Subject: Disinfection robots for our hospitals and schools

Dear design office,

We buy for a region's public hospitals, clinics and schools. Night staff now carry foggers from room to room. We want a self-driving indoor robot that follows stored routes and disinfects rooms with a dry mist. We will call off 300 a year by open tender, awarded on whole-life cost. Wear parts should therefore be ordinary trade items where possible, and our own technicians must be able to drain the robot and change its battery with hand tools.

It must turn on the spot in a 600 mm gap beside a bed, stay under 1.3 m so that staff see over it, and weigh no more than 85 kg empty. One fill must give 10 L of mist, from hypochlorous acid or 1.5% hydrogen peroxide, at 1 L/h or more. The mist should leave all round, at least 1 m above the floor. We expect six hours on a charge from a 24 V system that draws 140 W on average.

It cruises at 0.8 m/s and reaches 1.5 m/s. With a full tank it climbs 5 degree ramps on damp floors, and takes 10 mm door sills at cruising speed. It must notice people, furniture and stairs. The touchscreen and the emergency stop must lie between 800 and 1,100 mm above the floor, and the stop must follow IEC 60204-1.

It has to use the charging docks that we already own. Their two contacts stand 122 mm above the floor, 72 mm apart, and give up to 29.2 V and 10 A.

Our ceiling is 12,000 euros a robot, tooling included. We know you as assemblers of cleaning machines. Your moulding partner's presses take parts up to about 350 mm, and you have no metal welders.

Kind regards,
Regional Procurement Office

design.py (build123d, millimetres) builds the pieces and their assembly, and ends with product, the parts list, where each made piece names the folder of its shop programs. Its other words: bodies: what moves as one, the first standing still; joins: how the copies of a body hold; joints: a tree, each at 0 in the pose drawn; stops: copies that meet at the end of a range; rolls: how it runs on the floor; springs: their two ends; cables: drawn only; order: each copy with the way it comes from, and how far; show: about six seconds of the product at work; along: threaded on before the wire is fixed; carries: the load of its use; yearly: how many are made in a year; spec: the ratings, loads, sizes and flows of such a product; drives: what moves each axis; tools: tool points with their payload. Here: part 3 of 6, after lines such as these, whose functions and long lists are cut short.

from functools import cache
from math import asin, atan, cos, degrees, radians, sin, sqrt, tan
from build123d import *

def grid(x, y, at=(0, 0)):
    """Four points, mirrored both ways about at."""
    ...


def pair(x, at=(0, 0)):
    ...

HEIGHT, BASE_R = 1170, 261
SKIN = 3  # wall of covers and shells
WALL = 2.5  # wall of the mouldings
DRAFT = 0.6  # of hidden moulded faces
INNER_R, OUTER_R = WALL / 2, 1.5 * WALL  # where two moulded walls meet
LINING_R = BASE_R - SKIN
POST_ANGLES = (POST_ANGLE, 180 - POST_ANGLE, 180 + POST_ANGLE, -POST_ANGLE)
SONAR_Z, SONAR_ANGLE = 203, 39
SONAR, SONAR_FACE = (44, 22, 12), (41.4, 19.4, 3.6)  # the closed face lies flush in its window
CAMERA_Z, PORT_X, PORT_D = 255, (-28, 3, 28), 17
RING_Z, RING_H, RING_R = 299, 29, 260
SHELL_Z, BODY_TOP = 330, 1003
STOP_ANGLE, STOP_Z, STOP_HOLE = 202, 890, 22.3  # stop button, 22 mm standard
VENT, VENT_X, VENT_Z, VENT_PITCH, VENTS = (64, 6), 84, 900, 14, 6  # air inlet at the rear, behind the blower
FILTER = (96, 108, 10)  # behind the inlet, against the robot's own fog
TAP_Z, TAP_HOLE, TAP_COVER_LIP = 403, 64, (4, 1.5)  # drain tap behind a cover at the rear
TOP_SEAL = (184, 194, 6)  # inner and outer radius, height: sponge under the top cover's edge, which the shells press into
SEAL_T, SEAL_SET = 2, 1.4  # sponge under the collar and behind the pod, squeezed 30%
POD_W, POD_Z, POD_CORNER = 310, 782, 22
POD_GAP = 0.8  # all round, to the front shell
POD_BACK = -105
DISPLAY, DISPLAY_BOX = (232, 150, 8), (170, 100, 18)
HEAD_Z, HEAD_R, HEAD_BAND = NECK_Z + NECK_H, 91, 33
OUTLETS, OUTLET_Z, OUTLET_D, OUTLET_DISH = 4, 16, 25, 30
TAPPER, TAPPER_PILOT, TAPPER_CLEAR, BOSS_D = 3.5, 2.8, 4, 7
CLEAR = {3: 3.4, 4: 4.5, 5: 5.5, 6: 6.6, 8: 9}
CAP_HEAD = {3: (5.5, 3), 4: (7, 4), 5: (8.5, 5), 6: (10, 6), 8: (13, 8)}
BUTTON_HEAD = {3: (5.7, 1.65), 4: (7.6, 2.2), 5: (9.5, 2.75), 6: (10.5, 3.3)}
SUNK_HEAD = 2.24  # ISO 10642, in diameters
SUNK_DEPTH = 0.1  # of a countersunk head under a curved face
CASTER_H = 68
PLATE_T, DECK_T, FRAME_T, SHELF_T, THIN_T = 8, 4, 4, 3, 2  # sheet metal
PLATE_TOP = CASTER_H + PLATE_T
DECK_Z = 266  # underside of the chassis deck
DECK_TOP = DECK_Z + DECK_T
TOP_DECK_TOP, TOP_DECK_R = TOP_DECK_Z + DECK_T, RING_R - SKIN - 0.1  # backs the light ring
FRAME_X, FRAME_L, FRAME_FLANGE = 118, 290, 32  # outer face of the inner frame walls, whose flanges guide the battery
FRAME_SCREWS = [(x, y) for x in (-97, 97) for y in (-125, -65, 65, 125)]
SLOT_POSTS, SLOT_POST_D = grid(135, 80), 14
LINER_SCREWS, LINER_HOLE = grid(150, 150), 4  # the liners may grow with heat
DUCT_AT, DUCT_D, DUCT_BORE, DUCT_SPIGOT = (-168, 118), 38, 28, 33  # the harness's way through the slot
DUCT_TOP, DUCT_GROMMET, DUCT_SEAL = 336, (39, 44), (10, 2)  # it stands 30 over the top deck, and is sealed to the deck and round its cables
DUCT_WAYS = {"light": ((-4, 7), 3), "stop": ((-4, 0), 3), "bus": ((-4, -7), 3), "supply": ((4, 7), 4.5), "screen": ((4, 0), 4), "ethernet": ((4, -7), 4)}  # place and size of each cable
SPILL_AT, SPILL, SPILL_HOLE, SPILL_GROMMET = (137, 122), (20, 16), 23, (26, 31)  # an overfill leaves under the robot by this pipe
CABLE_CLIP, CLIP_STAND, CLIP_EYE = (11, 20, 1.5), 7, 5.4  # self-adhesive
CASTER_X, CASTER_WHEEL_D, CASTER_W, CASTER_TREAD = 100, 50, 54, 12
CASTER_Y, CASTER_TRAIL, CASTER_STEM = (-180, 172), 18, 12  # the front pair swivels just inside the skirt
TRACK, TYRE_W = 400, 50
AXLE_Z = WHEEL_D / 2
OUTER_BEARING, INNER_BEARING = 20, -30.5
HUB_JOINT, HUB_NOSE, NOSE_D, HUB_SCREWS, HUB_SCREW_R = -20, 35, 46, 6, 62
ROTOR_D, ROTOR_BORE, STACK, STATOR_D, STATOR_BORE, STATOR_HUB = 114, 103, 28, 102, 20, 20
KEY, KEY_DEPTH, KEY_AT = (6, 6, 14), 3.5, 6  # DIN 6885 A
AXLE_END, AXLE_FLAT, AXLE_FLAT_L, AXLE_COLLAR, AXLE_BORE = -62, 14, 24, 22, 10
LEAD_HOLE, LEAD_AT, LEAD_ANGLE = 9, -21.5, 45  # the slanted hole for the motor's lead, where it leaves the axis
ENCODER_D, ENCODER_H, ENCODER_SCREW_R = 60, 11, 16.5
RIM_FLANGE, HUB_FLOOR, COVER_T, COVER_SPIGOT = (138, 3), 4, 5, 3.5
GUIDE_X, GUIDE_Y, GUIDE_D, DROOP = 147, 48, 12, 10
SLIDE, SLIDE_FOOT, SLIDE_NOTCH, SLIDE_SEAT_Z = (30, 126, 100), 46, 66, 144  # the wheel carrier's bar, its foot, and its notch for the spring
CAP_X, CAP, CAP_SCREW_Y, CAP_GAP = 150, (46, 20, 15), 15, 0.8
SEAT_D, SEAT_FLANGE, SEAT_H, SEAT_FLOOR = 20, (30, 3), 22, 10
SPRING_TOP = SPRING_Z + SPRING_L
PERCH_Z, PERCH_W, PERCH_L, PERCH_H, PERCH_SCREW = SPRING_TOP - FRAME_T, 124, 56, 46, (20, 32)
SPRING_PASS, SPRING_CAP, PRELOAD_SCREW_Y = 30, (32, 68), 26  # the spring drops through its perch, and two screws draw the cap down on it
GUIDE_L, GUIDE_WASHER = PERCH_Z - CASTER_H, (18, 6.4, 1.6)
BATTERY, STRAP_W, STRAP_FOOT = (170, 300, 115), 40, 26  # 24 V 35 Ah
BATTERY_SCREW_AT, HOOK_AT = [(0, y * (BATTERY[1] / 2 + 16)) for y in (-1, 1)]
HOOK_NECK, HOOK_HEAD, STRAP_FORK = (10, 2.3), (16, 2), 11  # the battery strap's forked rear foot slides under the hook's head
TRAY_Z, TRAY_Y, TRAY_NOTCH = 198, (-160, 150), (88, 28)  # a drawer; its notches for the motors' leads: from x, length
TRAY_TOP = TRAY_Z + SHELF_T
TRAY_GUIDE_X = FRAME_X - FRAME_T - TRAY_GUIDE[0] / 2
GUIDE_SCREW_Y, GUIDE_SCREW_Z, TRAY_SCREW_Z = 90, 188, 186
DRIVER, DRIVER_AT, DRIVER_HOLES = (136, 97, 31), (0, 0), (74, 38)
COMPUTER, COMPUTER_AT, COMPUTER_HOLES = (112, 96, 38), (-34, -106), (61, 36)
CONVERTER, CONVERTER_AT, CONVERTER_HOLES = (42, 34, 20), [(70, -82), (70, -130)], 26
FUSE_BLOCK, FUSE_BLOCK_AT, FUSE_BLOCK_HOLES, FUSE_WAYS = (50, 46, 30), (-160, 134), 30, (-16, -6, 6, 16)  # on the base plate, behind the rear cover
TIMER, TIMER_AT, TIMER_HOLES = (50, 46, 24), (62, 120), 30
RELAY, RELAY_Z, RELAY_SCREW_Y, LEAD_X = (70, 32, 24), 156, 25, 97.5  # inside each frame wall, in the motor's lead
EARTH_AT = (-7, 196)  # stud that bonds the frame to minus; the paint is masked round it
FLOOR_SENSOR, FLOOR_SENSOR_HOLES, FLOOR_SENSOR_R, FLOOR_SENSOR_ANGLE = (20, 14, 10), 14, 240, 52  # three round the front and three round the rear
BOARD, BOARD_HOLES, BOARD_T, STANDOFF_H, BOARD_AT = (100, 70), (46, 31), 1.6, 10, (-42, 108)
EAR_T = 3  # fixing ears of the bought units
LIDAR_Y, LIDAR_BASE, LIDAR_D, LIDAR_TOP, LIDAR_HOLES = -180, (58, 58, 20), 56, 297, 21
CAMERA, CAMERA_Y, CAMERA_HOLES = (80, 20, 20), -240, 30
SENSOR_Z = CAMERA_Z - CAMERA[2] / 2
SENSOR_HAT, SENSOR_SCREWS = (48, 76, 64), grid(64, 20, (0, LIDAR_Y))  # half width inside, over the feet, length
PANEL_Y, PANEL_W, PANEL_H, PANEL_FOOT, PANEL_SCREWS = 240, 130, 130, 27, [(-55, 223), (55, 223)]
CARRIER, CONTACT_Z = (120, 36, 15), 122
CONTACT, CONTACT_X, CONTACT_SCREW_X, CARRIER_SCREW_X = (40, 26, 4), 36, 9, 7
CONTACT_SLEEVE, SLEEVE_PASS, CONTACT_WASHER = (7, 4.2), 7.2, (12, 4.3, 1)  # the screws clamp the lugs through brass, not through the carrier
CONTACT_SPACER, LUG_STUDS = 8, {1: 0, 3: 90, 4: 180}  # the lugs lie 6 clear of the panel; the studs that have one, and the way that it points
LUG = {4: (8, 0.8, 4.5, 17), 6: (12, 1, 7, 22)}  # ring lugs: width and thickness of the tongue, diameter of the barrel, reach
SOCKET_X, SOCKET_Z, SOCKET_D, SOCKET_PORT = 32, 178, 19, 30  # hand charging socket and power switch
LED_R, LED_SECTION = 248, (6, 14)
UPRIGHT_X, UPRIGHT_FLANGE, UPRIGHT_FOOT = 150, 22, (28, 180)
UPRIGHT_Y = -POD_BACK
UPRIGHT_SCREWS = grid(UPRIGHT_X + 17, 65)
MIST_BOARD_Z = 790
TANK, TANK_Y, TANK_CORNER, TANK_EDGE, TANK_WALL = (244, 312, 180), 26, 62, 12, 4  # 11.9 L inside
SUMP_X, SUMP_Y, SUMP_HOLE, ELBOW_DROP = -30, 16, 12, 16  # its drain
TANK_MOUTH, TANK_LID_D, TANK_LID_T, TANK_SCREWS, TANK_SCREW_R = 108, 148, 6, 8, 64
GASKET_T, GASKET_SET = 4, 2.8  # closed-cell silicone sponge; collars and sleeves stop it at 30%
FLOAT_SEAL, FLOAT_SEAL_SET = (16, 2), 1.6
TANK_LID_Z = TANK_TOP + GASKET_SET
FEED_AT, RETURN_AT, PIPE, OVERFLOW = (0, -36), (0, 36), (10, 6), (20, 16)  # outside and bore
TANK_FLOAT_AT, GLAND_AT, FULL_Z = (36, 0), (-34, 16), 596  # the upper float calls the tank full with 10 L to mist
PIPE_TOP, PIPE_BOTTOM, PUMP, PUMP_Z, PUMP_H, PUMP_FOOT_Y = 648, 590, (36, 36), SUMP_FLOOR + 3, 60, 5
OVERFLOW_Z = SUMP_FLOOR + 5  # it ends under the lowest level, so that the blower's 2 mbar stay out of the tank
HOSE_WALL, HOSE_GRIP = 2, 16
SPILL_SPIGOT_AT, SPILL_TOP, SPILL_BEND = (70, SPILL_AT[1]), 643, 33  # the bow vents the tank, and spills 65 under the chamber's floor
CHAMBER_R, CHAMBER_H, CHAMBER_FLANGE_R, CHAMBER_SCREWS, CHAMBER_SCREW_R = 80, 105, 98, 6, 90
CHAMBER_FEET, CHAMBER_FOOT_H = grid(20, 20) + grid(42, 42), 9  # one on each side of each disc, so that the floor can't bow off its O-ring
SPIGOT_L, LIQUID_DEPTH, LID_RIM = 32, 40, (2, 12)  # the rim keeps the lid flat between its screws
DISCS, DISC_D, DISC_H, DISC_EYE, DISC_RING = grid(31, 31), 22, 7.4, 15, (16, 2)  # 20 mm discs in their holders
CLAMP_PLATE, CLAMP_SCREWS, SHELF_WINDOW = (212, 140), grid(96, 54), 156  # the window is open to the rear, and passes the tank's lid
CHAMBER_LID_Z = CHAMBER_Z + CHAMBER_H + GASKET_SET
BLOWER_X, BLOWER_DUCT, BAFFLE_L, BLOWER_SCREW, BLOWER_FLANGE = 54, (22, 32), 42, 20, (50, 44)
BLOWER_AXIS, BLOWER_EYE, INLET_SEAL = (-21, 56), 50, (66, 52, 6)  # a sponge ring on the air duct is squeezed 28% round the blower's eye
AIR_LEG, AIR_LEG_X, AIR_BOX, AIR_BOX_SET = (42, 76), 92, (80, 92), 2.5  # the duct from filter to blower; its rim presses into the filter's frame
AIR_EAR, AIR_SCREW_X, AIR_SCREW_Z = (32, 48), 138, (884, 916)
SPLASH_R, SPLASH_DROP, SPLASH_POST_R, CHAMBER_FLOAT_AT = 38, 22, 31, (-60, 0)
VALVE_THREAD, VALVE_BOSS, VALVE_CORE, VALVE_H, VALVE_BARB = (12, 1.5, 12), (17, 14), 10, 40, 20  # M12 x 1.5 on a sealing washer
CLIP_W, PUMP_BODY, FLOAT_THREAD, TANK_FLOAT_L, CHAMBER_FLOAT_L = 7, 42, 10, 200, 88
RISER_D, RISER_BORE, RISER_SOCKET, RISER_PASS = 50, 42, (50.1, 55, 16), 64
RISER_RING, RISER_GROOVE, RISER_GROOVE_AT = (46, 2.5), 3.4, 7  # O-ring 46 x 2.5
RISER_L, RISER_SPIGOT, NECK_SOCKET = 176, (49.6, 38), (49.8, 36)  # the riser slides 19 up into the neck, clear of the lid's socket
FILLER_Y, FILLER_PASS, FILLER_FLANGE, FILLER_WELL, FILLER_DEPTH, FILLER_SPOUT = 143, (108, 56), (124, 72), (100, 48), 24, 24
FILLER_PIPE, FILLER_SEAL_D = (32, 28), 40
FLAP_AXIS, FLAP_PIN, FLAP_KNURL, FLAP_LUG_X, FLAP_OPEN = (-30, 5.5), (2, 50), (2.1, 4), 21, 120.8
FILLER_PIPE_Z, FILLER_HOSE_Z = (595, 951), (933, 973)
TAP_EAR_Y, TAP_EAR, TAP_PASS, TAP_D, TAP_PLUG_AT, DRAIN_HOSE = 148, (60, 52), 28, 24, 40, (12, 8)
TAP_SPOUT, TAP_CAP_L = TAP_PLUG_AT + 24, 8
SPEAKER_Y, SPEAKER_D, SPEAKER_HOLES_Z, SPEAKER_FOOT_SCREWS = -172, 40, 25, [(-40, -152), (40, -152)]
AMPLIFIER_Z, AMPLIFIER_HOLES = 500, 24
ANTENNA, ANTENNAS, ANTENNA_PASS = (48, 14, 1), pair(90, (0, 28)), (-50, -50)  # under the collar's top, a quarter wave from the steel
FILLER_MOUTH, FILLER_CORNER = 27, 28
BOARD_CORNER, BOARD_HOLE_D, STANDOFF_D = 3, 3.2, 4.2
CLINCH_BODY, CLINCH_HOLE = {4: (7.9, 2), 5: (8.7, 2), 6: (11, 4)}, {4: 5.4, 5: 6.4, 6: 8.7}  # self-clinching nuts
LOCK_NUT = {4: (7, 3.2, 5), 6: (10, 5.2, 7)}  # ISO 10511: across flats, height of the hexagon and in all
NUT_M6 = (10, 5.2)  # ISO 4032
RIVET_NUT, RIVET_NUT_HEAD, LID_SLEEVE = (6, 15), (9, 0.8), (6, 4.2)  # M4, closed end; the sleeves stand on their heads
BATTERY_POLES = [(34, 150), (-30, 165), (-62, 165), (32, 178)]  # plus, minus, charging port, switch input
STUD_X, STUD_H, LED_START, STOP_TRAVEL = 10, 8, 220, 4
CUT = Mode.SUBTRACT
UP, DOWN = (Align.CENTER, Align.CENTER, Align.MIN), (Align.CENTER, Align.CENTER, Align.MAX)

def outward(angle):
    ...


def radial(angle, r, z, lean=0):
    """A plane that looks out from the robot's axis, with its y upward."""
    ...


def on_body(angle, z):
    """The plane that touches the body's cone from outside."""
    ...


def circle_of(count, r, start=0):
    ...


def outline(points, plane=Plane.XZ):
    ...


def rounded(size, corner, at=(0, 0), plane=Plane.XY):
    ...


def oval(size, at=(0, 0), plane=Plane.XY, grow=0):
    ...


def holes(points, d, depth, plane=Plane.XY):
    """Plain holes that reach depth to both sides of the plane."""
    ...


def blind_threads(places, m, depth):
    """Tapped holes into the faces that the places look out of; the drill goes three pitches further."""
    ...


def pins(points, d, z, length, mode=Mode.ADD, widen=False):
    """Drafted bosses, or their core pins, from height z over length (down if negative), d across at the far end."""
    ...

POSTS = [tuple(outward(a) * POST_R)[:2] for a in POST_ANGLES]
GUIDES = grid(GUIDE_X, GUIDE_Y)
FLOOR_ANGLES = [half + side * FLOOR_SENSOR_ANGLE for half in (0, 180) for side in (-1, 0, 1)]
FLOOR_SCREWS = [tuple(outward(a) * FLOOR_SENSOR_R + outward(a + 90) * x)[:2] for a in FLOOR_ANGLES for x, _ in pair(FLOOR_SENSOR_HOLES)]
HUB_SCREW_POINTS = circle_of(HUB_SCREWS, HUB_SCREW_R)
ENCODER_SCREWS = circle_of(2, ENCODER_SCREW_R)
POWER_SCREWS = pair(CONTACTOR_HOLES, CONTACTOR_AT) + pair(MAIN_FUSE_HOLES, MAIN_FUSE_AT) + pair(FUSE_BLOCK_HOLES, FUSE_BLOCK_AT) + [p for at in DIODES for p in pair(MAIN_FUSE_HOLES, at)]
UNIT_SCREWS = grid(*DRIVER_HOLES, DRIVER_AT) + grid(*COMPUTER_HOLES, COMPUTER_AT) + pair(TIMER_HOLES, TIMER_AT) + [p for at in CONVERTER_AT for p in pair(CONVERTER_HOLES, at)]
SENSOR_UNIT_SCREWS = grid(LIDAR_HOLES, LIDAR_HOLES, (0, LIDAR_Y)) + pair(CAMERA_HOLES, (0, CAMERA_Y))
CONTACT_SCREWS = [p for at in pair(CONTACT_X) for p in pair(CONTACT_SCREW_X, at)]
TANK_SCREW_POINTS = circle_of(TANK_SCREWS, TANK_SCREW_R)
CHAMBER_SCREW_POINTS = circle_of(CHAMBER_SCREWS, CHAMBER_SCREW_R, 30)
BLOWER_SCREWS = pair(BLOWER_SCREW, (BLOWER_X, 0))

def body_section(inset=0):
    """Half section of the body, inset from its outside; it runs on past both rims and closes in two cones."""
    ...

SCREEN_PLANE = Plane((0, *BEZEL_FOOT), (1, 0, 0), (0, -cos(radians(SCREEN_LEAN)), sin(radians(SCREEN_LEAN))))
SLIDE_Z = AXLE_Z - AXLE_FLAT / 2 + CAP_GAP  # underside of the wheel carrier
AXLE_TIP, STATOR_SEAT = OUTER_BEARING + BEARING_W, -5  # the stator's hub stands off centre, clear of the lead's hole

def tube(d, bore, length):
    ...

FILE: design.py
def ring_gasket(d, bore, screws, clear):
    with BuildPart() as gasket:
        Cylinder(d / 2, GASKET_T, align=UP)
        holes([(0, 0)], bore, GASKET_T)
        holes(screws, clear, GASKET_T)
    return gasket.part


def make_tank_gasket():
    return ring_gasket(TANK_LID_D, TANK_MOUTH, TANK_SCREW_POINTS, RIVET_NUT_HEAD[0] + 0.6)


SLEEVE_HOLE, PIPE_HOLE, OVERFLOW_HOLE = LID_SLEEVE[0] + 0.2, PIPE[0] + 0.2, OVERFLOW[0] + 0.25


def make_tank_lid():
    with BuildPart() as lid:
        Cylinder(TANK_LID_D / 2, TANK_LID_T, align=UP)
        holes(TANK_SCREW_POINTS, SLEEVE_HOLE, TANK_LID_T)
        holes([FEED_AT, RETURN_AT], PIPE_HOLE, TANK_LID_T)
        holes([(0, 0)], OVERFLOW_HOLE, TANK_LID_T)
        holes([TANK_FLOAT_AT], FLOAT_THREAD + 0.5, TANK_LID_T)
        holes([GLAND_AT], 12, TANK_LID_T)  # M12 x 1.5
    return lid.part


FEED_PIPE_Z = PUMP_Z + PUMP_H + 3  # the hose between takes up the tank's height
PUMP_HOSE_Z = (PUMP_Z + PUMP_H - HOSE_GRIP, FEED_PIPE_Z + HOSE_GRIP)


def make_feed_pipe():
    return tube(*PIPE, PIPE_TOP - FEED_PIPE_Z)


def make_return_pipe():
    return tube(*PIPE, PIPE_TOP - PIPE_BOTTOM)


def make_overflow_pipe():
    return tube(*OVERFLOW, PIPE_TOP - OVERFLOW_Z)


def make_filler_pipe():
    return tube(*FILLER_PIPE, FILLER_PIPE_Z[1] - FILLER_PIPE_Z[0])


def filler_cup_moulding():
    spout, (y, z) = FILLER_PIPE[0] / 2, FLAP_AXIS
    low, tip, bore = -FILLER_DEPTH, -FILLER_DEPTH - FILLER_SPOUT, FILLER_MOUTH / 2
    with BuildPart() as cup:
        extrude(rounded(FILLER_FLANGE, FILLER_CORNER), WALL)
        extrude(oval(FILLER_WELL, grow=WALL), low, taper=2)
        extrude(oval(FILLER_WELL, plane=Plane.XY.offset(WALL)), low, taper=2, mode=CUT)
        revolve(outline([(0, low), (spout + 0.3, low), (spout, tip), (0, tip)]))
        _, under_floor, floor, under_flange, _ = cup.faces().filter_by(Plane.XY).sort_by(Axis.Z)
        fillet([*floor.edges(), *under_floor.inner_wires()[0].edges(), *under_flange.inner_wires()[0].edges()], INNER_R)
        fillet(cup.faces().filter_by(Plane.XY).sort_by(Axis.Z)[1].outer_wire().edges(), OUTER_R)
        revolve(outline([(0, low + WALL), (bore, low + WALL), (bore - 0.4, tip), (0, tip)]), mode=CUT)
        for x in (FLAP_LUG_X, -FLAP_LUG_X - 4):  # hinge lugs
            with BuildSketch(Plane.YZ.offset(x)):
                with Locations((y, z)):
                    Circle(3)
                    Rectangle(6, z - 1, align=(Align.CENTER, Align.MAX))
            extrude(amount=4)
    return cup.part


def make_filler_cup():
    with BuildPart() as cup:
        add(filler_cup_moulding())
        holes([FLAP_AXIS], FLAP_PIN[0], FLAP_PIN[1], Plane.YZ)
    return cup.part


def flap_moulding():
    """Its origin lies on the hinge."""
    t, length, knuckle = FLAP_AXIS[1] - WALL, FILLER_FLANGE[1] / 2 - FLAP_AXIS[0], 2.7
    with BuildPart() as flap:
        extrude(rounded((FILLER_FLANGE[0], length - 4), FILLER_CORNER, (0, length / 2 + 2)), -t)
        extrude(rounded((24, 14), 5, (0, length)), -t / 2)  # thumb tab
        for x in (FLAP_LUG_X - 0.3 - 8, 0.3 - FLAP_LUG_X):
            with BuildSketch(Plane.YZ.offset(x)):
                Circle(knuckle)
                Rectangle(6, knuckle, align=(Align.MIN, Align.MAX))
            extrude(amount=8)
    return flap.part


def make_filler_flap():
    with BuildPart() as flap:
        add(flap_moulding())
        holes([(0, 0)], FLAP_PIN[0] + 0.4, FLAP_PIN[1], Plane.YZ)
    return flap.part


def make_filler_plug():
    r = FILLER_MOUTH / 2
    with BuildPart() as plug:
        revolve(outline([(0, 0), (r - 2.5, 0), (r - 2.7, -10), (r - 0.6, -10), (r + 0.5, -8), (r + 0.5, 0), (r + 5, 0), (r + 5, WALL), (0, WALL)]))
        extrude(oval((20, 4), plane=Plane.XY.offset(WALL)), 14, taper=2)  # grip
    return plug.part


# ---------------------------------------------------------------- atomiser
CHAMBER_MOUTH_R = CHAMBER_R + CHAMBER_H * tan(radians(1))


def chamber_moulding():
    """Four discs under its floor; the standpipe in the middle keeps the depth when the robot tilts."""
    top, mouth, flange = CHAMBER_H, CHAMBER_MOUTH_R, CHAMBER_FLANGE_R
    with BuildPart() as chamber:
        with BuildSketch(Plane.XZ) as section:
            Polygon((0, 0), (CHAMBER_R, 0), (mouth, top - WALL), (flange, top - WALL), (flange, top), (mouth - WALL, top), (CHAMBER_R - WALL, WALL), (0, WALL), align=None)
            fillet(section.vertices().sort_by_distance((CHAMBER_R, 0, 0))[0], WALL + 2)
            fillet(section.vertices().sort_by_distance((CHAMBER_R - WALL, WALL, 0))[0], 2)
        revolve()
        pins(CHAMBER_SCREW_POINTS, BOSS_D, top - WALL, -9)
        pins(CHAMBER_SCREW_POINTS, BOSS_D, top, GASKET_SET)  # stops for the lid
        pins(CHAMBER_SCREW_POINTS, TAPPER_PILOT - 0.1, top + GASKET_SET, -GASKET_SET - WALL - 9, CUT)
        pins(CHAMBER_FEET, BOSS_D, 0, -CHAMBER_FOOT_H)
        pins(CHAMBER_FEET, TAPPER_PILOT, -CHAMBER_FOOT_H, CHAMBER_FOOT_H, CUT)
        pins(DISCS, DISC_D + 4, 0, 0.4 - CHAMBER_FOOT_H)
        pins(DISCS, DISC_D + 0.3, -CHAMBER_FOOT_H, CHAMBER_FOOT_H, CUT)
        holes(DISCS, DISC_EYE, WALL)
        pins([(0, 0)], OVERFLOW[0], WALL, LIQUID_DEPTH - WALL)
        pins([(0, 0)], OVERFLOW[0], 0, -SPIGOT_L)
        pins([(0, 0)], OVERFLOW[1] - 0.5, LIQUID_DEPTH, -LIQUID_DEPTH - SPIGOT_L, CUT)
        pins([FEED_AT], PIPE[0] - 0.2, 0, -SPIGOT_L)
        pins([FEED_AT], PIPE[1], WALL, -WALL - SPIGOT_L, CUT)
        pins([RETURN_AT], VALVE_BOSS[0], 0, -VALVE_BOSS[1])
        pins([RETURN_AT], VALVE_CORE, WALL, -WALL - VALVE_BOSS[1], CUT)
    return chamber.part


def make_mist_chamber():
    with BuildPart() as chamber:
        add(chamber_moulding())
        holes([RETURN_AT], VALVE_THREAD[0], VALVE_BOSS[1])  # M12 x 1.5
    return chamber.part


def make_disc_clamp():
    with BuildPart() as clamp:
        extrude(rounded(CLAMP_PLATE, 12), THIN_T)
        holes(DISCS + [FEED_AT], DISC_EYE - 1, THIN_T)
        holes([RETURN_AT], VALVE_BOSS[0] + 2, THIN_T)
        holes([(0, 0)], OVERFLOW[0] + 4, THIN_T)
        holes(CHAMBER_FEET, TAPPER_CLEAR, THIN_T)
        holes(CLAMP_SCREWS, CLEAR[4], THIN_T)
    return clamp.part


def make_chamber_gasket():
    return ring_gasket(2 * CHAMBER_FLANGE_R, 2 * round(CHAMBER_MOUTH_R - 1), CHAMBER_SCREW_POINTS, BOSS_D + 0.6)


def make_chamber_lid():
    (bore, outside, depth), (t, rim), edge = RISER_SOCKET, LID_RIM, CHAMBER_FLANGE_R
    duct = (BLOWER_DUCT[0] + 2 * WALL, BLOWER_DUCT[1] + 2 * WALL)
    with BuildPart() as lid:
        revolve(outline([(RISER_BORE / 2, 0), (edge, 0), (edge, SKIN), (edge - 0.2, SKIN + rim), (edge - t + 0.2, SKIN + rim), (edge - t, SKIN), (outside / 2, SKIN), (outside / 2 - 0.3, SKIN + depth),
                         (bore / 2 + 1, SKIN + depth), (bore / 2 + 0.2, SKIN + depth - 1), (bore / 2, SKIN), (RISER_BORE / 2, SKIN)]))
        extrude(rounded(duct, 4 + WALL, (BLOWER_X, 0)), -BAFFLE_L, taper=DRAFT)  # baffle: the air must sweep the liquid
        extrude(rounded(BLOWER_DUCT, 4, (BLOWER_X, 0), Plane.XY.offset(SKIN)), -BAFFLE_L - SKIN, taper=DRAFT, mode=CUT)
        pins(circle_of(3, SPLASH_POST_R, 60), 3.5, 0, -SPLASH_DROP)
        pins(BLOWER_SCREWS, BOSS_D, 0, -8)
        pins(BLOWER_SCREWS, BOSS_D, SKIN, GASKET_SET)  # stops for the blower
        pins(BLOWER_SCREWS, TAPPER_PILOT, SKIN + GASKET_SET, -11.5, CUT)
        holes(CHAMBER_SCREW_POINTS, TAPPER_CLEAR, SKIN)
        holes([CHAMBER_FLOAT_AT], FLOAT_THREAD + 0.5, SKIN)
    return lid.part


def make_splash_plate():
    with BuildPart() as plate:
        Cylinder(SPLASH_R, THIN_T, align=DOWN)
    return plate.part


def make_blower_gasket():
    with BuildPart() as gasket:
        extrude(rounded((BLOWER_FLANGE[1], BLOWER_FLANGE[1]), 5), GASKET_T)
        extrude(rounded(BLOWER_DUCT, 4), GASKET_T, mode=CUT)
        holes(pair(BLOWER_SCREW), BOSS_D + 0.6, GASKET_T)
    return gasket.part


BLOWER_Z = CHAMBER_LID_Z + SKIN + GASKET_SET
AIR_FLOOR = Plane.XZ.offset(-UPRIGHT_Y - SKIN)  # between the duct's box and its leg; it looks toward the front
AIR_LEG_AT = (AIR_LEG_X, BLOWER_Z + BLOWER_AXIS[1])
INLET = Plane((AIR_LEG_X - AIR_LEG[0] / 2 + (AIR_FLOOR.origin.Y - BLOWER_AXIS[0]) * tan(radians(DRAFT)), BLOWER_AXIS[0], AIR_LEG_AT[1]), (0, 0, 1), outward(90 + DRAFT))


def air_leg(inset=0):
    """The part of the air duct that reaches forward beside the blower, as a solid."""
    with BuildPart() as leg:
        extrude(rounded([side - 2 * inset for side in AIR_LEG], 6 - inset, AIR_LEG_AT, AIR_FLOOR), AIR_FLOOR.origin.Y - BLOWER_AXIS[0] + AIR_LEG[1] / 2 - inset, taper=DRAFT)
        fillet(leg.edges().group_by(Axis.Y)[0], OUTER_R - inset)
    return leg.part

def make_air_duct():
    """The blower's only way in, drawn where it stands."""
    middle, depth = (VENT_X, VENT_Z), AIR_BOX[1]
    with BuildPart() as hollow:
        extrude(rounded([side - 2 * SKIN for side in AIR_BOX], 6 - SKIN, middle, AIR_FLOOR), -depth, taper=-DRAFT)
        fillet(hollow.edges().group_by(Axis.Y)[0], SKIN / 2)
    with BuildPart() as duct:
        extrude(rounded(AIR_BOX, 6, middle, AIR_FLOOR), SKIN, taper=DRAFT)
        fillet(duct.edges().group_by(Axis.Y)[0], WALL)
        extrude(rounded(AIR_BOX, 6, middle, AIR_FLOOR), -depth, taper=DRAFT)
        extrude(rounded(AIR_EAR, 4, (AIR_SCREW_X + 8 - AIR_EAR[0] / 2, VENT_Z), AIR_FLOOR), SKIN, taper=DRAFT)
        add(hollow.part, mode=CUT)
        revolve(body_section(SKIN + FILTER[2] - AIR_BOX_SET), mode=Mode.INTERSECT)
        add(air_leg())
        fillet(duct.edges(Select.NEW).group_by(Axis.Y)[0], INNER_R)
        add(air_leg(WALL), mode=CUT)
        holes([(0, 0)], INLET_SEAL[1], 2 * WALL, Plane(INLET.origin, z_dir=(1, 0, 0)))
        holes([(AIR_SCREW_X, z) for z in AIR_SCREW_Z], CLEAR[4], SKIN, AIR_FLOOR)
    return duct.part


RISER_RINGS_Z = (RISER_GROOVE_AT, RISER_L - RISER_GROOVE_AT)


def make_mist_riser():
    r, bore, spigot = RISER_D / 2, RISER_BORE / 2, RISER_SPIGOT[0] / 2
    end = [(bore, 0), (spigot - 1, 0), (spigot, 1), (spigot, RISER_SPIGOT[1]), (r, RISER_SPIGOT[1] + 1)]
    with BuildPart() as riser:
        revolve(outline(end + [(x, RISER_L - z) for x, z in end[::-1]]))
        for z in RISER_RINGS_Z:
            low, high = z - RISER_GROOVE / 2, z + RISER_GROOVE / 2
            revolve(outline([(RISER_RING[0] / 2, low), (r, low), (r, high), (RISER_RING[0] / 2, high)]), mode=CUT)
    return riser.part


# ---------------------------------------------------------------- circuit boards
def bare_board():
    with BuildPart() as board:
        extrude(rounded(BOARD, BOARD_CORNER), BOARD_T)
        holes(grid(*BOARD_HOLES), BOARD_HOLE_D, BOARD_T)
    return board.part


def make_chassis_board():
    return bare_board()


def make_mist_board():
    return bare_board()


# ---------------------------------------------------------------- standard parts
def hexagon(across, z, height, mode=Mode.ADD):
    with BuildSketch(Plane.XY.offset(z)) as shape:
        RegularPolygon(across / 2, 6, major_radius=False)
    extrude(shape.sketch, height, mode=mode)


def shank(m, length):
    return [(0, -length), (0.38 * m, -length), (m / 2, 0.12 * m - length)]


@cache
def cap_screw(m, length):
    d, h = CAP_HEAD[m]
    with BuildPart() as screw:
        revolve(outline([*shank(m, length), (m / 2, 0), (d / 2, 0), (d / 2, 0.9 * h), (0.45 * d, h), (0, h)]))
        hexagon(0.8 * m, h, -0.55 * h, CUT)
    return screw.part


@cache
def button_screw(m, length):
    d, h = BUTTON_HEAD[m]
    with BuildPart() as screw:
        revolve(outline([*shank(m, length), (m / 2, 0), (d / 2, 0), (d / 2, 0.15 * h), (0.45 * d, 0.4 * h), (0.24 * d, h), (0, h)]))
        hexagon(0.6 * m, h, -0.6 * h, CUT)
    return screw.part


@cache
def sunk_screw(m, length):
    head = SUNK_HEAD * m / 2
    with BuildPart() as screw:
        revolve(outline([*shank(m, length), (m / 2, m / 2 - head), (head, 0), (0, 0)]))
        hexagon(0.65 * m, 0, -0.4 * m, CUT)
    return screw.part


@cache
def tapping_screw(d, length):
    with BuildPart() as screw:
        revolve(outline([(0, -length), (0.1 * d, -length), (d / 2, 0.8 * d - length), (d / 2, 0), (0.95 * d, 0), (0.95 * d, 0.48 * d), (0.63 * d, 0.83 * d), (0, 0.83 * d)]))
        with Locations((0, 0, 0.83 * d)), PolarLocations(0, 2, angular_range=180):
            Box(d, 0.2 * d, d, mode=CUT)
    return screw.part


@cache
def nut(m, across, height):
    with BuildPart() as part:
        hexagon(across, 0, height)
        holes([(0, 0)], m, height)
    return part.part


@cache
def stepped(bore, *steps):
    """A round part from (diameter, from z, to z) steps, with a bore right through or none."""
    with BuildPart() as part:
        for d, low, high in steps:
            with Locations((0, 0, low)):
                Cylinder(d / 2, high - low, align=UP)
        if bore:
            holes([(0, 0)], bore, 500)
    return part.part


@cache
def o_ring(bore, cord):
    with BuildPart() as ring:
        Torus((bore + cord) / 2, cord / 2)
    return ring.part


@cache
def hose_clip(d):
    with BuildPart() as clip:
        Cylinder(d / 2 + 0.8, CLIP_W)
        with Locations((-d / 2 - 1.5, 0)):
            Box(3.4, 5, CLIP_W)
        holes([(0, 0)], d - 0.8, CLIP_W)
    return clip.part


def hose(pipe_d, length):  # the barbs of bought units are drawn plain
    return tube(pipe_d + 2 * HOSE_WALL, pipe_d - 0.4, length)


def bent_hose(pipe_d, corners, bend):
    with BuildPart() as piece:
        with BuildLine() as path:
            FilletPolyline(*corners, radius=bend)
        with BuildSketch(Plane(corners[0], z_dir=Vector(corners[1]) - Vector(corners[0]))):
            Circle(pipe_d / 2 + HOSE_WALL)
            Circle(pipe_d / 2 - 0.2, mode=CUT)
        sweep(path=path.line)
    return piece.part


def spill_hose():
    low, high = SPILL_TOP - HOSE_GRIP, SPILL_TOP + SPILL_BEND + 2
    return bent_hose(SPILL[0], [(*SPILL_SPIGOT_AT, low), (*SPILL_SPIGOT_AT, high), (*SPILL_AT, high), (*SPILL_AT, low)], SPILL_BEND)


def sealing_washer(bore, d):
    """Drawn at its free thickness, about the gap that it is squeezed to."""
    return stepped(bore, (d, (FLOAT_SEAL_SET - FLOAT_SEAL[1]) / 2, (FLOAT_SEAL_SET + FLOAT_SEAL[1]) / 2))


def dowel(d, length):
    with BuildPart() as pin:
        Cylinder(d / 2, length, align=UP)
        chamfer(pin.edges().filter_by(GeomType.CIRCLE), d / 10)
    return pin.part


@cache
def lock_nut(m):
    across, body, height = LOCK_NUT[m]
    with BuildPart() as part:
        hexagon(across, 0, body)
        with Locations((0, 0, body)):
            Cone(0.47 * across, 0.4 * across, height - body, align=UP)
        holes([(0, 0)], m, height)
    return part.part


def clinch_nut(m):
    d, height = CLINCH_BODY[m]
    return stepped(m, (CLINCH_HOLE[m], -0.9, 0), (d, 0, height))


def rivet_nut():  # as sold: setting it raises a bulge under the tank's wall
    (d, length), (head, t) = RIVET_NUT, RIVET_NUT_HEAD
    with BuildPart() as part:
        add(stepped(0, (d, -length, 0), (head, 0, t)))
        holes([(0, 0)], 4, length - 1.5)
        holes([(0, 0)], CLEAR[4], TANK_WALL + 1)
    return part.part


def grommet(size, corner, t):
    """Lines a hole of that size in a sheet that lies between z = -t and 0."""
    with BuildPart() as part:
        for grow, z, height in ((2.5, -t - 2, 2), (0.15, -t, t), (2.5, 0, 2)):
            extrude(rounded([side + 2 * grow for side in size], corner + grow, plane=Plane.XY.offset(z)), height)
        extrude(rounded([side - 4 for side in size], corner - 2), t + 2, both=True, mode=CUT)
    return part.part


def cable_clip(eye):  # its eye has a slit that the cable snaps through
    """Stuck on z = 0; the cable runs along y."""
    w, l, t = CABLE_CLIP
    with BuildPart() as clip:
        extrude(rounded((w, l), 2), t)
        Box(4, 6, CLIP_STAND, align=UP)
        with Locations((0, 0, CLIP_STAND)):
            Cylinder(eye / 2 + 1.2, 6, rotation=(90, 0, 0))
        holes([(0, CLIP_STAND)], eye, l, Plane.XZ)
    return clip.part


def guide_shaft():
    with BuildPart() as shaft:
        add(dowel(GUIDE_D - 0.02, GUIDE_L))
        blind_threads([Plane.XY.offset(GUIDE_L), Plane.XY.reverse()], 6, 14)
    return shaft.part


def ring_lug(m):
    """Lies on z = 0; its barrel points along +x."""
    width, t, barrel, reach = LUG[m]
    with BuildPart() as lug:
        with BuildSketch():
            Circle(width / 2)
            Rectangle(reach - barrel, barrel / 2, align=(Align.MIN, Align.CENTER))
        extrude(amount=t)
        with Locations((reach - 0.75 * barrel, 0, barrel / 2 + 0.1)):
            Cylinder(barrel / 2, 1.5 * barrel, rotation=(0, 90, 0))
        holes([(0, 0)], m + 0.3, t)
    return lug.part


def round_grommet(bore, hole, flange, t):
    """Lines a hole in a sheet that lies between z = -t and 0."""
    return stepped(bore, (hole + 2.4, -t - 2, -t), (hole + 0.3, -t, 0), (flange, 0, 2))


def duct_seal():
    depth, flange = DUCT_SEAL
    with BuildPart() as seal:
        add(stepped(0, (DUCT_BORE + 2, -depth, 0), (DUCT_SPIGOT, 0, flange)))
        for (x, y), d in DUCT_WAYS.values():
            holes([(x, y)], d, depth)
    return seal.part


def axle_key():
    with BuildPart() as key:
        extrude(oval((KEY[2], KEY[0])), KEY[1])
    return key.part


def gland():
    with BuildPart() as part:
        add(stepped(0, (12, -8, 5.5), (16.7, 5.5, 17), (14, 17, 22)))
        hexagon(15, 0, 3.5)
        holes([(0, 0)], 5, 25)
    return part.part


# ---------------------------------------------------------------- bought units, by their outsides
def caster_stem():
    with BuildPart() as stem:
        add(stepped(0, (CASTER_STEM, -5, 16), (30, -9, -5), (10, -30, -9)))
        hexagon(19, -5, 5)
    return stem.part


CASTER_AXLE = (0, CASTER_TRAIL, CASTER_WHEEL_D / 2 - CASTER_H)


def caster_fork():
    with BuildPart() as fork:
        add(stepped(0, (30, -13, -9.05), (22, -40, -13)))
        with Locations(CASTER_AXLE):
            Cylinder(CASTER_WHEEL_D / 2 - 3, CASTER_W - 2 * CASTER_TREAD - 1, rotation=(0, 90, 0))
        holes([(0, 0)], 10.1, 30.1)
        holes([CASTER_AXLE[1:]], 8.1, CASTER_W, Plane.YZ)
    return fork.part


def caster_wheels():
    r, out, inner = CASTER_WHEEL_D / 2, CASTER_W / 2, CASTER_W / 2 - CASTER_TREAD
    half = [(0, out - 3), (r - 7, out - 3), (r - 6, out), (r - 2, out), (r, out - 2), (r, inner + 1), (r - 1, inner), (4, inner)]
    with BuildPart() as wheels:
        revolve(outline(half + [(x, -z) for x, z in half[::-1]]))
    return wheels.part


def stator():
    """27 teeth with their windings and three Hall sensors, on a keyed carrier."""
    with BuildPart() as part:
        Cylinder(STATOR_D / 2, STACK)
        with PolarLocations(STATOR_D / 2, 27):
            Box(6, 2.5, STACK, mode=CUT)
        Cylinder(STATOR_D / 2 - 4, STACK + 8)
        for z in (STATOR_SEAT - STACK / 2, STATOR_SEAT + STATOR_HUB + STACK / 2):
            holes([(0, 0)], ENCODER_D + 6, STACK / 2, Plane.XY.offset(z))
        holes([(0, 0)], STATOR_BORE, STACK)
        with Locations((0, STATOR_BORE / 2, STATOR_SEAT + STATOR_HUB / 2)):
            Box(KEY[0], 2 * (KEY[1] - KEY_DEPTH + 0.3), STATOR_HUB, mode=CUT)
        holes(ENCODER_SCREWS, 3, 8, Plane.XY.offset(STATOR_SEAT))  # M3
    return part.part


def magnet_ring():
    with BuildPart() as ring:
        add(stepped(ROTOR_BORE, (ROTOR_D - 0.1, -STACK / 2, STACK / 2)))
        with PolarLocations(ROTOR_BORE / 2, 30):  # gaps between the poles
            Box(5, 1, STACK, mode=CUT)
    return ring.part


def encoder_head():
    with BuildPart() as head:
        add(stepped(AXLE_COLLAR + 0.3, (ENCODER_D, -ENCODER_H, 0)))
        with Locations((0, AXLE_COLLAR / 2 + 5, -ENCODER_H / 2)):  # way for the leads
            Box(LEAD_HOLE + 1, 16, ENCODER_H, mode=CUT)
        holes(ENCODER_SCREWS, CLEAR[3], ENCODER_H)
    return head.part


def eared_box(size, screws, m=4):
    """A case on z = 0 with a fixing ear at each screw."""
    extrude(rounded(size, 3), size[2])
    for x, y in screws:
        extrude(rounded((abs(x) + 5, 12), 3, ((x + 5 * x / abs(x)) / 2, y)), EAR_T)
    holes(screws, CLEAR[m], EAR_T)


def sockets(size, *places):
    """Keyed plugs, each a block of that size about its place."""
    with Locations(*places):
        Box(*size)


def battery():
    with BuildPart() as pack:
        extrude(rounded(BATTERY, 8), BATTERY[2])
        fillet(pack.edges().group_by(Axis.Z)[-1], 4)
        sockets((14, 16, 14), *((x, BATTERY[1] / 2, z - PLATE_TOP) for x, z in BATTERY_POLES))
    return pack.part


def motor_driver():
    w, l, h = DRIVER
    with BuildPart() as driver:
        eared_box(DRIVER, grid(*DRIVER_HOLES))
        with Locations((0, -12, h)), GridLocations(8, 1, 13, 1):  # fins
            Box(4, l - 40, 10, mode=CUT)
        sockets((12, 40, 14), (-w / 2, 0, h / 2 + 2), (w / 2, 0, h / 2 + 2))
        sockets((44, 14, 4), (-42, l / 2 - 14, h))
        sockets((14, 8, 8), (-10, l / 2, h / 2 + 2))
    return driver.part


def computer():
    w, l, h = COMPUTER
    with BuildPart() as case:
        eared_box(COMPUTER, grid(*COMPUTER_HOLES))
        with Locations((0, 0, h)), GridLocations(8, 1, 13, 1):  # fins
            Box(4, l, 12, mode=CUT)
        sockets((14, 10, 10), *((x, -l / 2, 14) for x in (-36, 0, 36)))
        sockets((8, 12, 10), (w / 2, 16, 14))
        sockets((16, 12, 10), (-w / 2, 16, 14))  # CAN terminal, wired from above
    return case.part


def converter():
    with BuildPart() as case:
        eared_box(CONVERTER, pair(CONVERTER_HOLES))
        sockets((8, 12, 6), *((x, 0, CONVERTER[2]) for x in (-12, 12)))
    return case.part


def fuse_block():
    with BuildPart() as block:
        eared_box(FUSE_BLOCK, pair(FUSE_BLOCK_HOLES))
        sockets((5, 19, 12), *((x, 0, FUSE_BLOCK[2]) for x in FUSE_WAYS))
    return block.part


def stop_timer():
    with BuildPart() as case:
        eared_box(TIMER, pair(TIMER_HOLES))
        sockets((8, 10, 6), (-TIMER[0] / 2, 16, TIMER[2] - 4), (-12, TIMER[1] / 2, TIMER[2] - 10))
    return case.part


def brake_relay():
    """Its back lies on z = 0; y is up, with a socket for the motor's lead at each end."""
    with BuildPart() as case:
        extrude(rounded(RELAY, 3), RELAY[2])
        sockets((16, 4, 12), *((0, end * RELAY[1] / 2, FRAME_X - FRAME_T - LEAD_X) for end in (-1, 1)))
        holes(pair(RELAY_SCREW_Y), 4, 10)  # M4
    return case.part


def floor_sensor():
    with BuildPart() as sensor:
        eared_box(FLOOR_SENSOR, pair(FLOOR_SENSOR_HOLES), 3)
        holes(pair(4.5), 6, 1, Plane.XY.offset(FLOOR_SENSOR[2]))  # sender and receiver
    return sensor.part


def stud_unit(size, screws):
    with BuildPart() as unit:
        eared_box(size, pair(screws))
        with Locations(*((x, 0, size[2]) for x, _ in pair(STUD_X))):
            Cylinder(4, STUD_H, align=UP)
    return unit.part


def lidar_base():
    with BuildPart() as base:
        extrude(rounded(LIDAR_BASE, 6), LIDAR_BASE[2])
        holes([(0, 0)], 20.1, 8, Plane.XY.offset(LIDAR_BASE[2]))
        holes(grid(LIDAR_HOLES, LIDAR_HOLES), 3, 7)  # M3
    return base.part


def lidar_head():
    top = LIDAR_TOP - SENSOR_Z
    with BuildPart() as head:
        add(stepped(0, (20, LIDAR_BASE[2] - 8, top), (LIDAR_D, LIDAR_BASE[2] + 0.5, top)))
        chamfer(head.edges().group_by(Axis.Z)[-1], 1.5)
        holes(pair(8, (0, top - 10)), 11, 4, Plane.XZ.offset(LIDAR_D / 2))  # sender and receiver
    return head.part


def depth_camera():
    reach = LINING_R + CAMERA_Y
    with BuildPart() as camera:
        extrude(rounded(CAMERA, 2), CAMERA[2])
        with Locations(*((x, -reach / 2, CAMERA[2] / 2) for x in PORT_X)):
            Cylinder(PORT_D / 2 - 1.25, reach, rotation=(90, 0, 0))
        holes(pair(CAMERA_HOLES), 3, 7)  # M3
    return camera.part


def sonar():
    with BuildPart() as sensor:
        extrude(oval(SONAR), -SONAR[2])
        extrude(oval(SONAR_FACE), SONAR_FACE[2])
    return sensor.part


def led_strip():
    w, h = LED_SECTION
    with BuildPart() as strip:
        revolve(outline([(LED_R - w, 0), (LED_R, 0), (LED_R, h), (LED_R - w, h)], Plane((0, 0, 0), outward(LED_START), outward(LED_START - 90))), Axis.Z, 358)
    return strip.part


def display():
    with BuildPart() as screen:
        extrude(rounded(DISPLAY, 2), -DISPLAY[2])
        extrude(rounded(DISPLAY_BOX, 5), -DISPLAY[2] - DISPLAY_BOX[2])
    return screen.part


def speaker():
    r = SPEAKER_D / 2
    with BuildPart() as unit:
        revolve(outline([(0, -16), (r - 6, -16), (r - 4, 0), (r, 0), (r, 13), (r - 2, 13), (5, 3), (0, 5)]))
        extrude(oval((2 * SPEAKER_HOLES_Z + 9, 9)), EAR_T)
        holes(pair(SPEAKER_HOLES_Z), CLEAR[3], EAR_T)
    return unit.part


def amplifier():
    with BuildPart() as case:
        eared_box((38, 30, 12), pair(AMPLIFIER_HOLES), 3)
    return case.part


def oscillator():
    with BuildPart() as unit:
        add(bare_board())
        extrude(rounded((BOARD[0] - 20, BOARD[1] - 8), 2), 26)
        with Locations((0, 0, 26)), GridLocations(7, 1, 10, 1):  # fins
            Box(4.5, BOARD[1], 28, mode=CUT)
        extrude(rounded((40, 40), 3, plane=Plane.XY.offset(16)), 10)  # fan, behind its guard
        holes([(0, 0)], 37, 4.5, Plane.XY.offset(20.5))
        with Locations((0, 0, 25.5)), GridLocations(4, 1, 8, 1):
            Box(2.5, 22, 1, mode=CUT)
    return unit.part


def pump():
    """Its origin lies under the outlet."""
    with BuildPart() as unit:
        extrude(rounded(PUMP, 8, (0, PUMP_FOOT_Y)), PUMP_BODY)
        Cylinder(PIPE[0] / 2, PUMP_H, align=UP)  # hose barb
        holes([(0, 0)], PIPE[1], PUMP_H - 6, Plane.XY.offset(PUMP_H))
        holes([(3, 10)], 12, 12, Plane.YZ.offset(-8))  # inlet
        holes([(0, PUMP_FOOT_Y)], 6, 3)
        with Locations((0.5 - PUMP[0] / 2, 3, 10)), GridLocations(1, 4, 1, 4):  # strainer
            Box(1, 1.2, 16)
    return unit.part


def float_switch(length, *upper):
    """A float at the stem's end, and one about each upper height."""
    with BuildPart() as switch:
        add(stepped(0, (FLOAT_THREAD, 0, 14), (8, -length, 0), (14, -length, 2 - length), *((25, z - 12, z + 12) for z in (17 - length, *upper))))
        hexagon(16, 0, -4)
    return switch.part


def solenoid_valve():
    with BuildPart() as valve:
        add(stepped(0, (VALVE_THREAD[0], 0, VALVE_THREAD[2]), (20, -VALVE_H, 0), (PIPE[0], -VALVE_H - VALVE_BARB, 0)))
        sockets((32, 24, 22), (24, 0, 12 - VALVE_H))  # the coil turns on its stem
        holes([(0, 0)], PIPE[1], 2 * VALVE_H)
    return valve.part


def blower():
    axis, side = BLOWER_AXIS, Plane.YZ
    w, l = BLOWER_DUCT
    with BuildPart() as fan:
        extrude(rounded(BLOWER_FLANGE, 5), EAR_T)
        extrude(rounded((w + 6, l + 6), 3), axis[1])
        with Locations((0, *axis)):
            Cylinder(40, w + 6, rotation=(0, 90, 0))
            Cylinder(37, w, rotation=(0, 90, 0), mode=CUT)
        extrude(rounded(BLOWER_DUCT, 4), axis[1], mode=CUT)
        holes([axis], BLOWER_EYE, 4, side.offset(w / 2 + 2))
        with Locations(*((w / 2 + 2, axis[0], axis[1] + z) for z in (-15, -5, 5, 15))):  # guard
            Box(2, 54, 1.5)
        with BuildSketch(side.offset(-w / 2)):  # impeller
            with Locations(axis):
                Circle(14)
                with PolarLocations(29, 18):
                    Rectangle(7, 1, rotation=25)
        extrude(amount=w - 2)
        holes(pair(BLOWER_SCREW), TAPPER_CLEAR, EAR_T)
    return fan.part


def drain_elbow():
    """Its origin lies on the underside of the sump."""
    (d, bore), drop = DRAIN_HOSE, ELBOW_DROP
    with BuildPart() as elbow:
        add(stepped(0, (SUMP_HOLE - 0.1, 0, TANK_WALL), (32, -3, 0), (16, -drop - 8, 0)))
        with Locations((0, 15, -drop)):
            Cylinder(d / 2, 30, rotation=(90, 0, 0))
        holes([(0, 0)], bore, drop + bore / 2 + 0.5)
        holes([(0, -drop)], bore, 16, Plane.XZ.offset(-16))
    return elbow.part


def tap_body():
    """Along +z from the cradle's ear; y is up."""
    d, bore = DRAIN_HOSE
    with BuildPart() as tap:
        add(stepped(bore, (d, -30, TAP_SPOUT), (TAP_D, -8, TAP_PLUG_AT + 11), (TAP_D + 6, 2, 5)))
        holes([(TAP_PLUG_AT, 0)], 14.1, 15, Plane.ZX.offset(6))
    return tap.part


def tap_plug():
    """Upright, and shut: its port lies across the bore."""
    with BuildPart() as plug:
        add(stepped(0, (14, -9, 15)))
        extrude(oval((26, 6), plane=Plane.XY.offset(13)), 8)
        holes([(0, 0)], DRAIN_HOSE[1], 8, Plane.YZ)
    return plug.part


def stop_body():
    with BuildPart() as body:
        add(stepped(0, (29, 0, 8), (22, -16, 0), (21, -42, -16)))
        holes([(0, 0)], 14.1, 6, Plane.XY.offset(8))
        holes([(0, 0)], 18.1, (STOP_TRAVEL + 3) / 2, Plane.XY.offset(2 - (STOP_TRAVEL + 3) / 2))
    return body.part


def stop_mushroom():
    low = 8 + STOP_TRAVEL + 0.5
    with BuildPart() as button:
        revolve(outline([(0, -1), (9, -1), (9, 2), (7, 2), (7, low), (20, low), (20, low + 6), (17, low + 10), (8, low + 12), (0, low + 12)]))
    return button.part


def panel_fitting():
    with BuildPart() as fitting:
        add(stepped(0, (25, 0, 16), (16, 16, 18), (SOCKET_D, -14, 0), (17, -26, -14)))
    return fitting.part


def antenna():
    with BuildPart() as foil:
        Box(*ANTENNA, align=DOWN)
    return foil.part


def sponge_tape():
    """Stuck on the top cover's straight edge, which lies at y = 0."""
    with BuildPart() as tape:
        Box(POD_W + 2 * POD_GAP, SEAL_T, SKIN, align=(Align.CENTER, Align.MAX, Align.MIN))
    return tape.part


def top_seal():
    """A strip, laid round under the top cover's edge from one side of the pod to the other."""
    inner, outer, height = TOP_SEAL
    with BuildPart() as seal:
        with BuildSketch():
            Circle(outer)
            Circle(inner, mode=CUT)
            with Locations((0, POD_BACK)):
                Rectangle(3 * outer, outer, align=(Align.CENTER, Align.MAX), mode=CUT)
        extrude(amount=-height)
    return seal.part


def intake_filter():
    """A mat that follows the rear shell."""
    with BuildPart() as mat:
        revolve(body_section(SKIN) - body_section(SKIN + FILTER[2]))
        extrude(rounded(FILTER, 8, (-VENT_X, VENT_Z), Plane.XZ), BASE_R, mode=Mode.INTERSECT)
    return mat.part


# ---------------------------------------------------------------- where everything stands
X, Y, Z = Vector(1, 0, 0), Vector(0, 1, 0), Vector(0, 0, 1)
OVER, ABOUT = Rot(180, 0, 0), Rot(0, 0, 180)
SIDES, SIGNS = [ABOUT, Location()], (-1, 1)  # the robot's right (-x), then its left
HALVES = SIDES[::-1]  # front, then rear


def on(points, z):
    return [Pos(*p, z) for p in points]


def under(points, z):
    return [Pos(*p, z) * OVER for p in points]


def facing(point, way):
    return Plane(point, z_dir=way).location


def each(frames, places):
    return [frame * place for frame in frames for place in places]


def sunk(seats, depth=SUNK_DEPTH):
    return [seat.location * Pos(0, 0, -depth) for seat in seats]


WHEELS = each(SIDES, [Pos(TRACK / 2, 0, AXLE_Z) * Rot(0, 90, 0)])
SLIDES = each(SIDES, [Pos(GUIDE_X, 0, SLIDE_Z)])
CAPS = [Pos(s * CAP_X, 0, AXLE_Z - AXLE_FLAT / 2) * Rot(0, 0, 90) for s in SIGNS]
PERCHES = each(SIDES, [Pos(FRAME_X, 0, PERCH_Z)])
UPRIGHTS = each(SIDES, [Pos(UPRIGHT_X, 0, 0)])
BEARINGS = each(WHEELS, [Pos(0, 0, INNER_BEARING), Pos(0, 0, OUTER_BEARING)])
POST_TURNS = [Rot(0, 0, a) for a in POST_ANGLES]
SONAR_PLACES = [radial(a, BASE_R, SONAR_Z).location for a in (-SONAR_ANGLE, SONAR_ANGLE, 0)]
CARRIER_PLACE = radial(180, PANEL_Y, CONTACT_Z).location
SOCKET_PLACES = each([radial(180, PANEL_Y, SOCKET_Z).location], on(pair(SOCKET_X), 0))
WEB_PLACES = [radial(s * 90, UPRIGHT_X - THIN_T, MIST_BOARD_Z).location for s in SIGNS]  # inner faces of the uprights, looking out
SPEAKER_FACE = radial(0, -SPEAKER_Y, 0).location
TAP_PLACE = radial(180, TAP_EAR_Y, TAP_Z).location
STOP_PLACE = on_body(STOP_ANGLE, STOP_Z).location
SCREEN = SCREEN_PLANE.location
HEAD_PLACE = Pos(0, 0, HEAD_Z) * Rot(0, 0, 180 / OUTLETS)
FLAP_HINGE = (0, FILLER_Y + FLAP_AXIS[0], BODY_TOP + FLAP_AXIS[1])
TANK_LID_TOP, CHAMBER_LID_TOP = TANK_LID_Z + TANK_LID_T, CHAMBER_LID_Z + SKIN
BOARD_Z = TRAY_Z + STANDOFF_H
FLOATS = [Pos(*TANK_FLOAT_AT, TANK_LID_Z - FLOAT_SEAL_SET), Pos(*CHAMBER_FLOAT_AT, CHAMBER_LID_Z - FLOAT_SEAL_SET)]
CLIP_IN = HOSE_GRIP / 2
RELAYS = [radial(-s * 90, FRAME_T - FRAME_X, RELAY_Z).location for s in SIGNS]
FLOOR_SENSORS = [Plane(outward(a) * FLOOR_SENSOR_R + Z * CASTER_H, outward(a + 90), -Z).location for a in FLOOR_ANGLES]
FLOOR_Z = CASTER_H - CLIP_STAND  # of their cable
STUDS = each([CARRIER_PLACE], under(CONTACT_SCREWS, -CONTACT_WASHER[2] - CONTACT_SPACER))  # where lugs and nuts bear
CONTACT_LUGS = [STUDS[n - 1] * Rot(0, 0, turn + 180) for n, turn in LUG_STUDS.items()]
EARTH_LUG = Pos(*EARTH_AT, PLATE_TOP + NUT_M6[1]) * Rot(0, 0, -90)

# Screws: standard, size, length, places. Those of the chassis and wheels that have no lock nut go in with medium thread locker.
SCREWS = {
    "Frame screw": ("ISO4762", 6, 20, under(FRAME_SCREWS, CASTER_H)),
    "Shaft screw": ("ISO4762", 6, 14, under(GUIDES, CASTER_H - GUIDE_WASHER[2]) + on(GUIDES, PERCH_Z + FRAME_T)),
    "Cap screw": ("ISO4762", 6, 30, each(CAPS, under(pair(CAP_SCREW_Y), -CAP[2]))),
    "Seat screw": ("ISO4762", 6, 20, on(pair(GUIDE_X), SLIDE_SEAT_Z + SEAT_FLOOR)),
    "Perch screw": ("ISO4762", 6, 16, each(PERCHES, [facing((FRAME_T, y, PERCH_SCREW[1]), X) for y, _ in pair(PERCH_SCREW[0])])),
    "Preload screw": ("ISO4762", 6, 20, on(grid(GUIDE_X, PRELOAD_SCREW_Y), SPRING_TOP + FRAME_T)),
    "Hub screw": ("ISO7380", 4, 14, each(WHEELS, under(HUB_SCREW_POINTS, HUB_JOINT - COVER_T))),
    "Encoder screw": ("ISO7380", 3, 16, each(WHEELS, under(ENCODER_SCREWS, STATOR_SEAT - ENCODER_H))),
    "Battery screw": ("ISO4762", 6, 10, on([BATTERY_SCREW_AT], PLATE_TOP + THIN_T)),
    "Hook screw": ("ISO7380", 6, 12, on([HOOK_AT], PLATE_TOP + HOOK_NECK[1] + HOOK_HEAD[1])),
    "Power screw": ("ISO7380", 4, 10, on(POWER_SCREWS, PLATE_TOP + EAR_T)),
    "Earth stud": ("ISO4762", 6, 25, under([EARTH_AT], CASTER_H)),
    "Floor screw": ("ISO7380", 3, 8, under(FLOOR_SCREWS, CASTER_H - EAR_T)),
    "Relay screw": ("ISO7380", 4, 12, each(SIDES, [facing((FRAME_X, y, RELAY_Z), X) for y, _ in pair(RELAY_SCREW_Y)])),
    "Panel screw": ("ISO4762", 6, 10, on(PANEL_SCREWS, PLATE_TOP + SHELF_T)),
    "Carrier screw": ("ISO7380", 4, 16, each([CARRIER_PLACE], under(pair(CARRIER_SCREW_X), -SHELF_T))),

    "Contact screw": ("ISO10642", 4, 35, each([CARRIER_PLACE], on(CONTACT_SCREWS, CARRIER[2] + CONTACT[2]))),
    "Unit screw": ("ISO7380", 4, 10, on(UNIT_SCREWS, TRAY_TOP + EAR_T)),
    "Board screw": ("ISO7380", 3, 8, on(grid(*BOARD_HOLES, BOARD_AT), BOARD_Z + BOARD_T)),
    "Guide screw": ("ISO7380", 5, 14, each(SIDES, [facing((FRAME_X, y, GUIDE_SCREW_Z), X) for y, _ in pair(GUIDE_SCREW_Y)])),
    "Tray screw": ("ISO7380", 4, 12, [facing((x, TRAY_Y[0] - SHELF_T, TRAY_SCREW_Z), -Y) for x, _ in pair(TRAY_GUIDE_X)]),
    "Post screw": ("ISO4762", 6, 16, under(POSTS, CASTER_H)),
    "Slot screw": ("ISO4762", 6, 14, under(SLOT_POSTS, DECK_Z) + on(SLOT_POSTS, TOP_DECK_TOP)),
    "Sensor screw": ("ISO7380", 3, 8, under(SENSOR_UNIT_SCREWS, SENSOR_Z - SHELF_T)),
    "Bracket screw": ("ISO7380", 3, 6, under(SENSOR_SCREWS, DECK_Z - SHELF_T)),
    "Deck screw": ("ISO7380", 6, 14, on(FRAME_SCREWS + POSTS, DECK_TOP)),
    "Liner screw": ("ISO7380", 3, 6, on(LINER_SCREWS, DECK_TOP + SKIN) + under(LINER_SCREWS, RING_Z)),
    "Upright screw": ("ISO4762", 6, 12, on(UPRIGHT_SCREWS, TOP_DECK_TOP + THIN_T)),
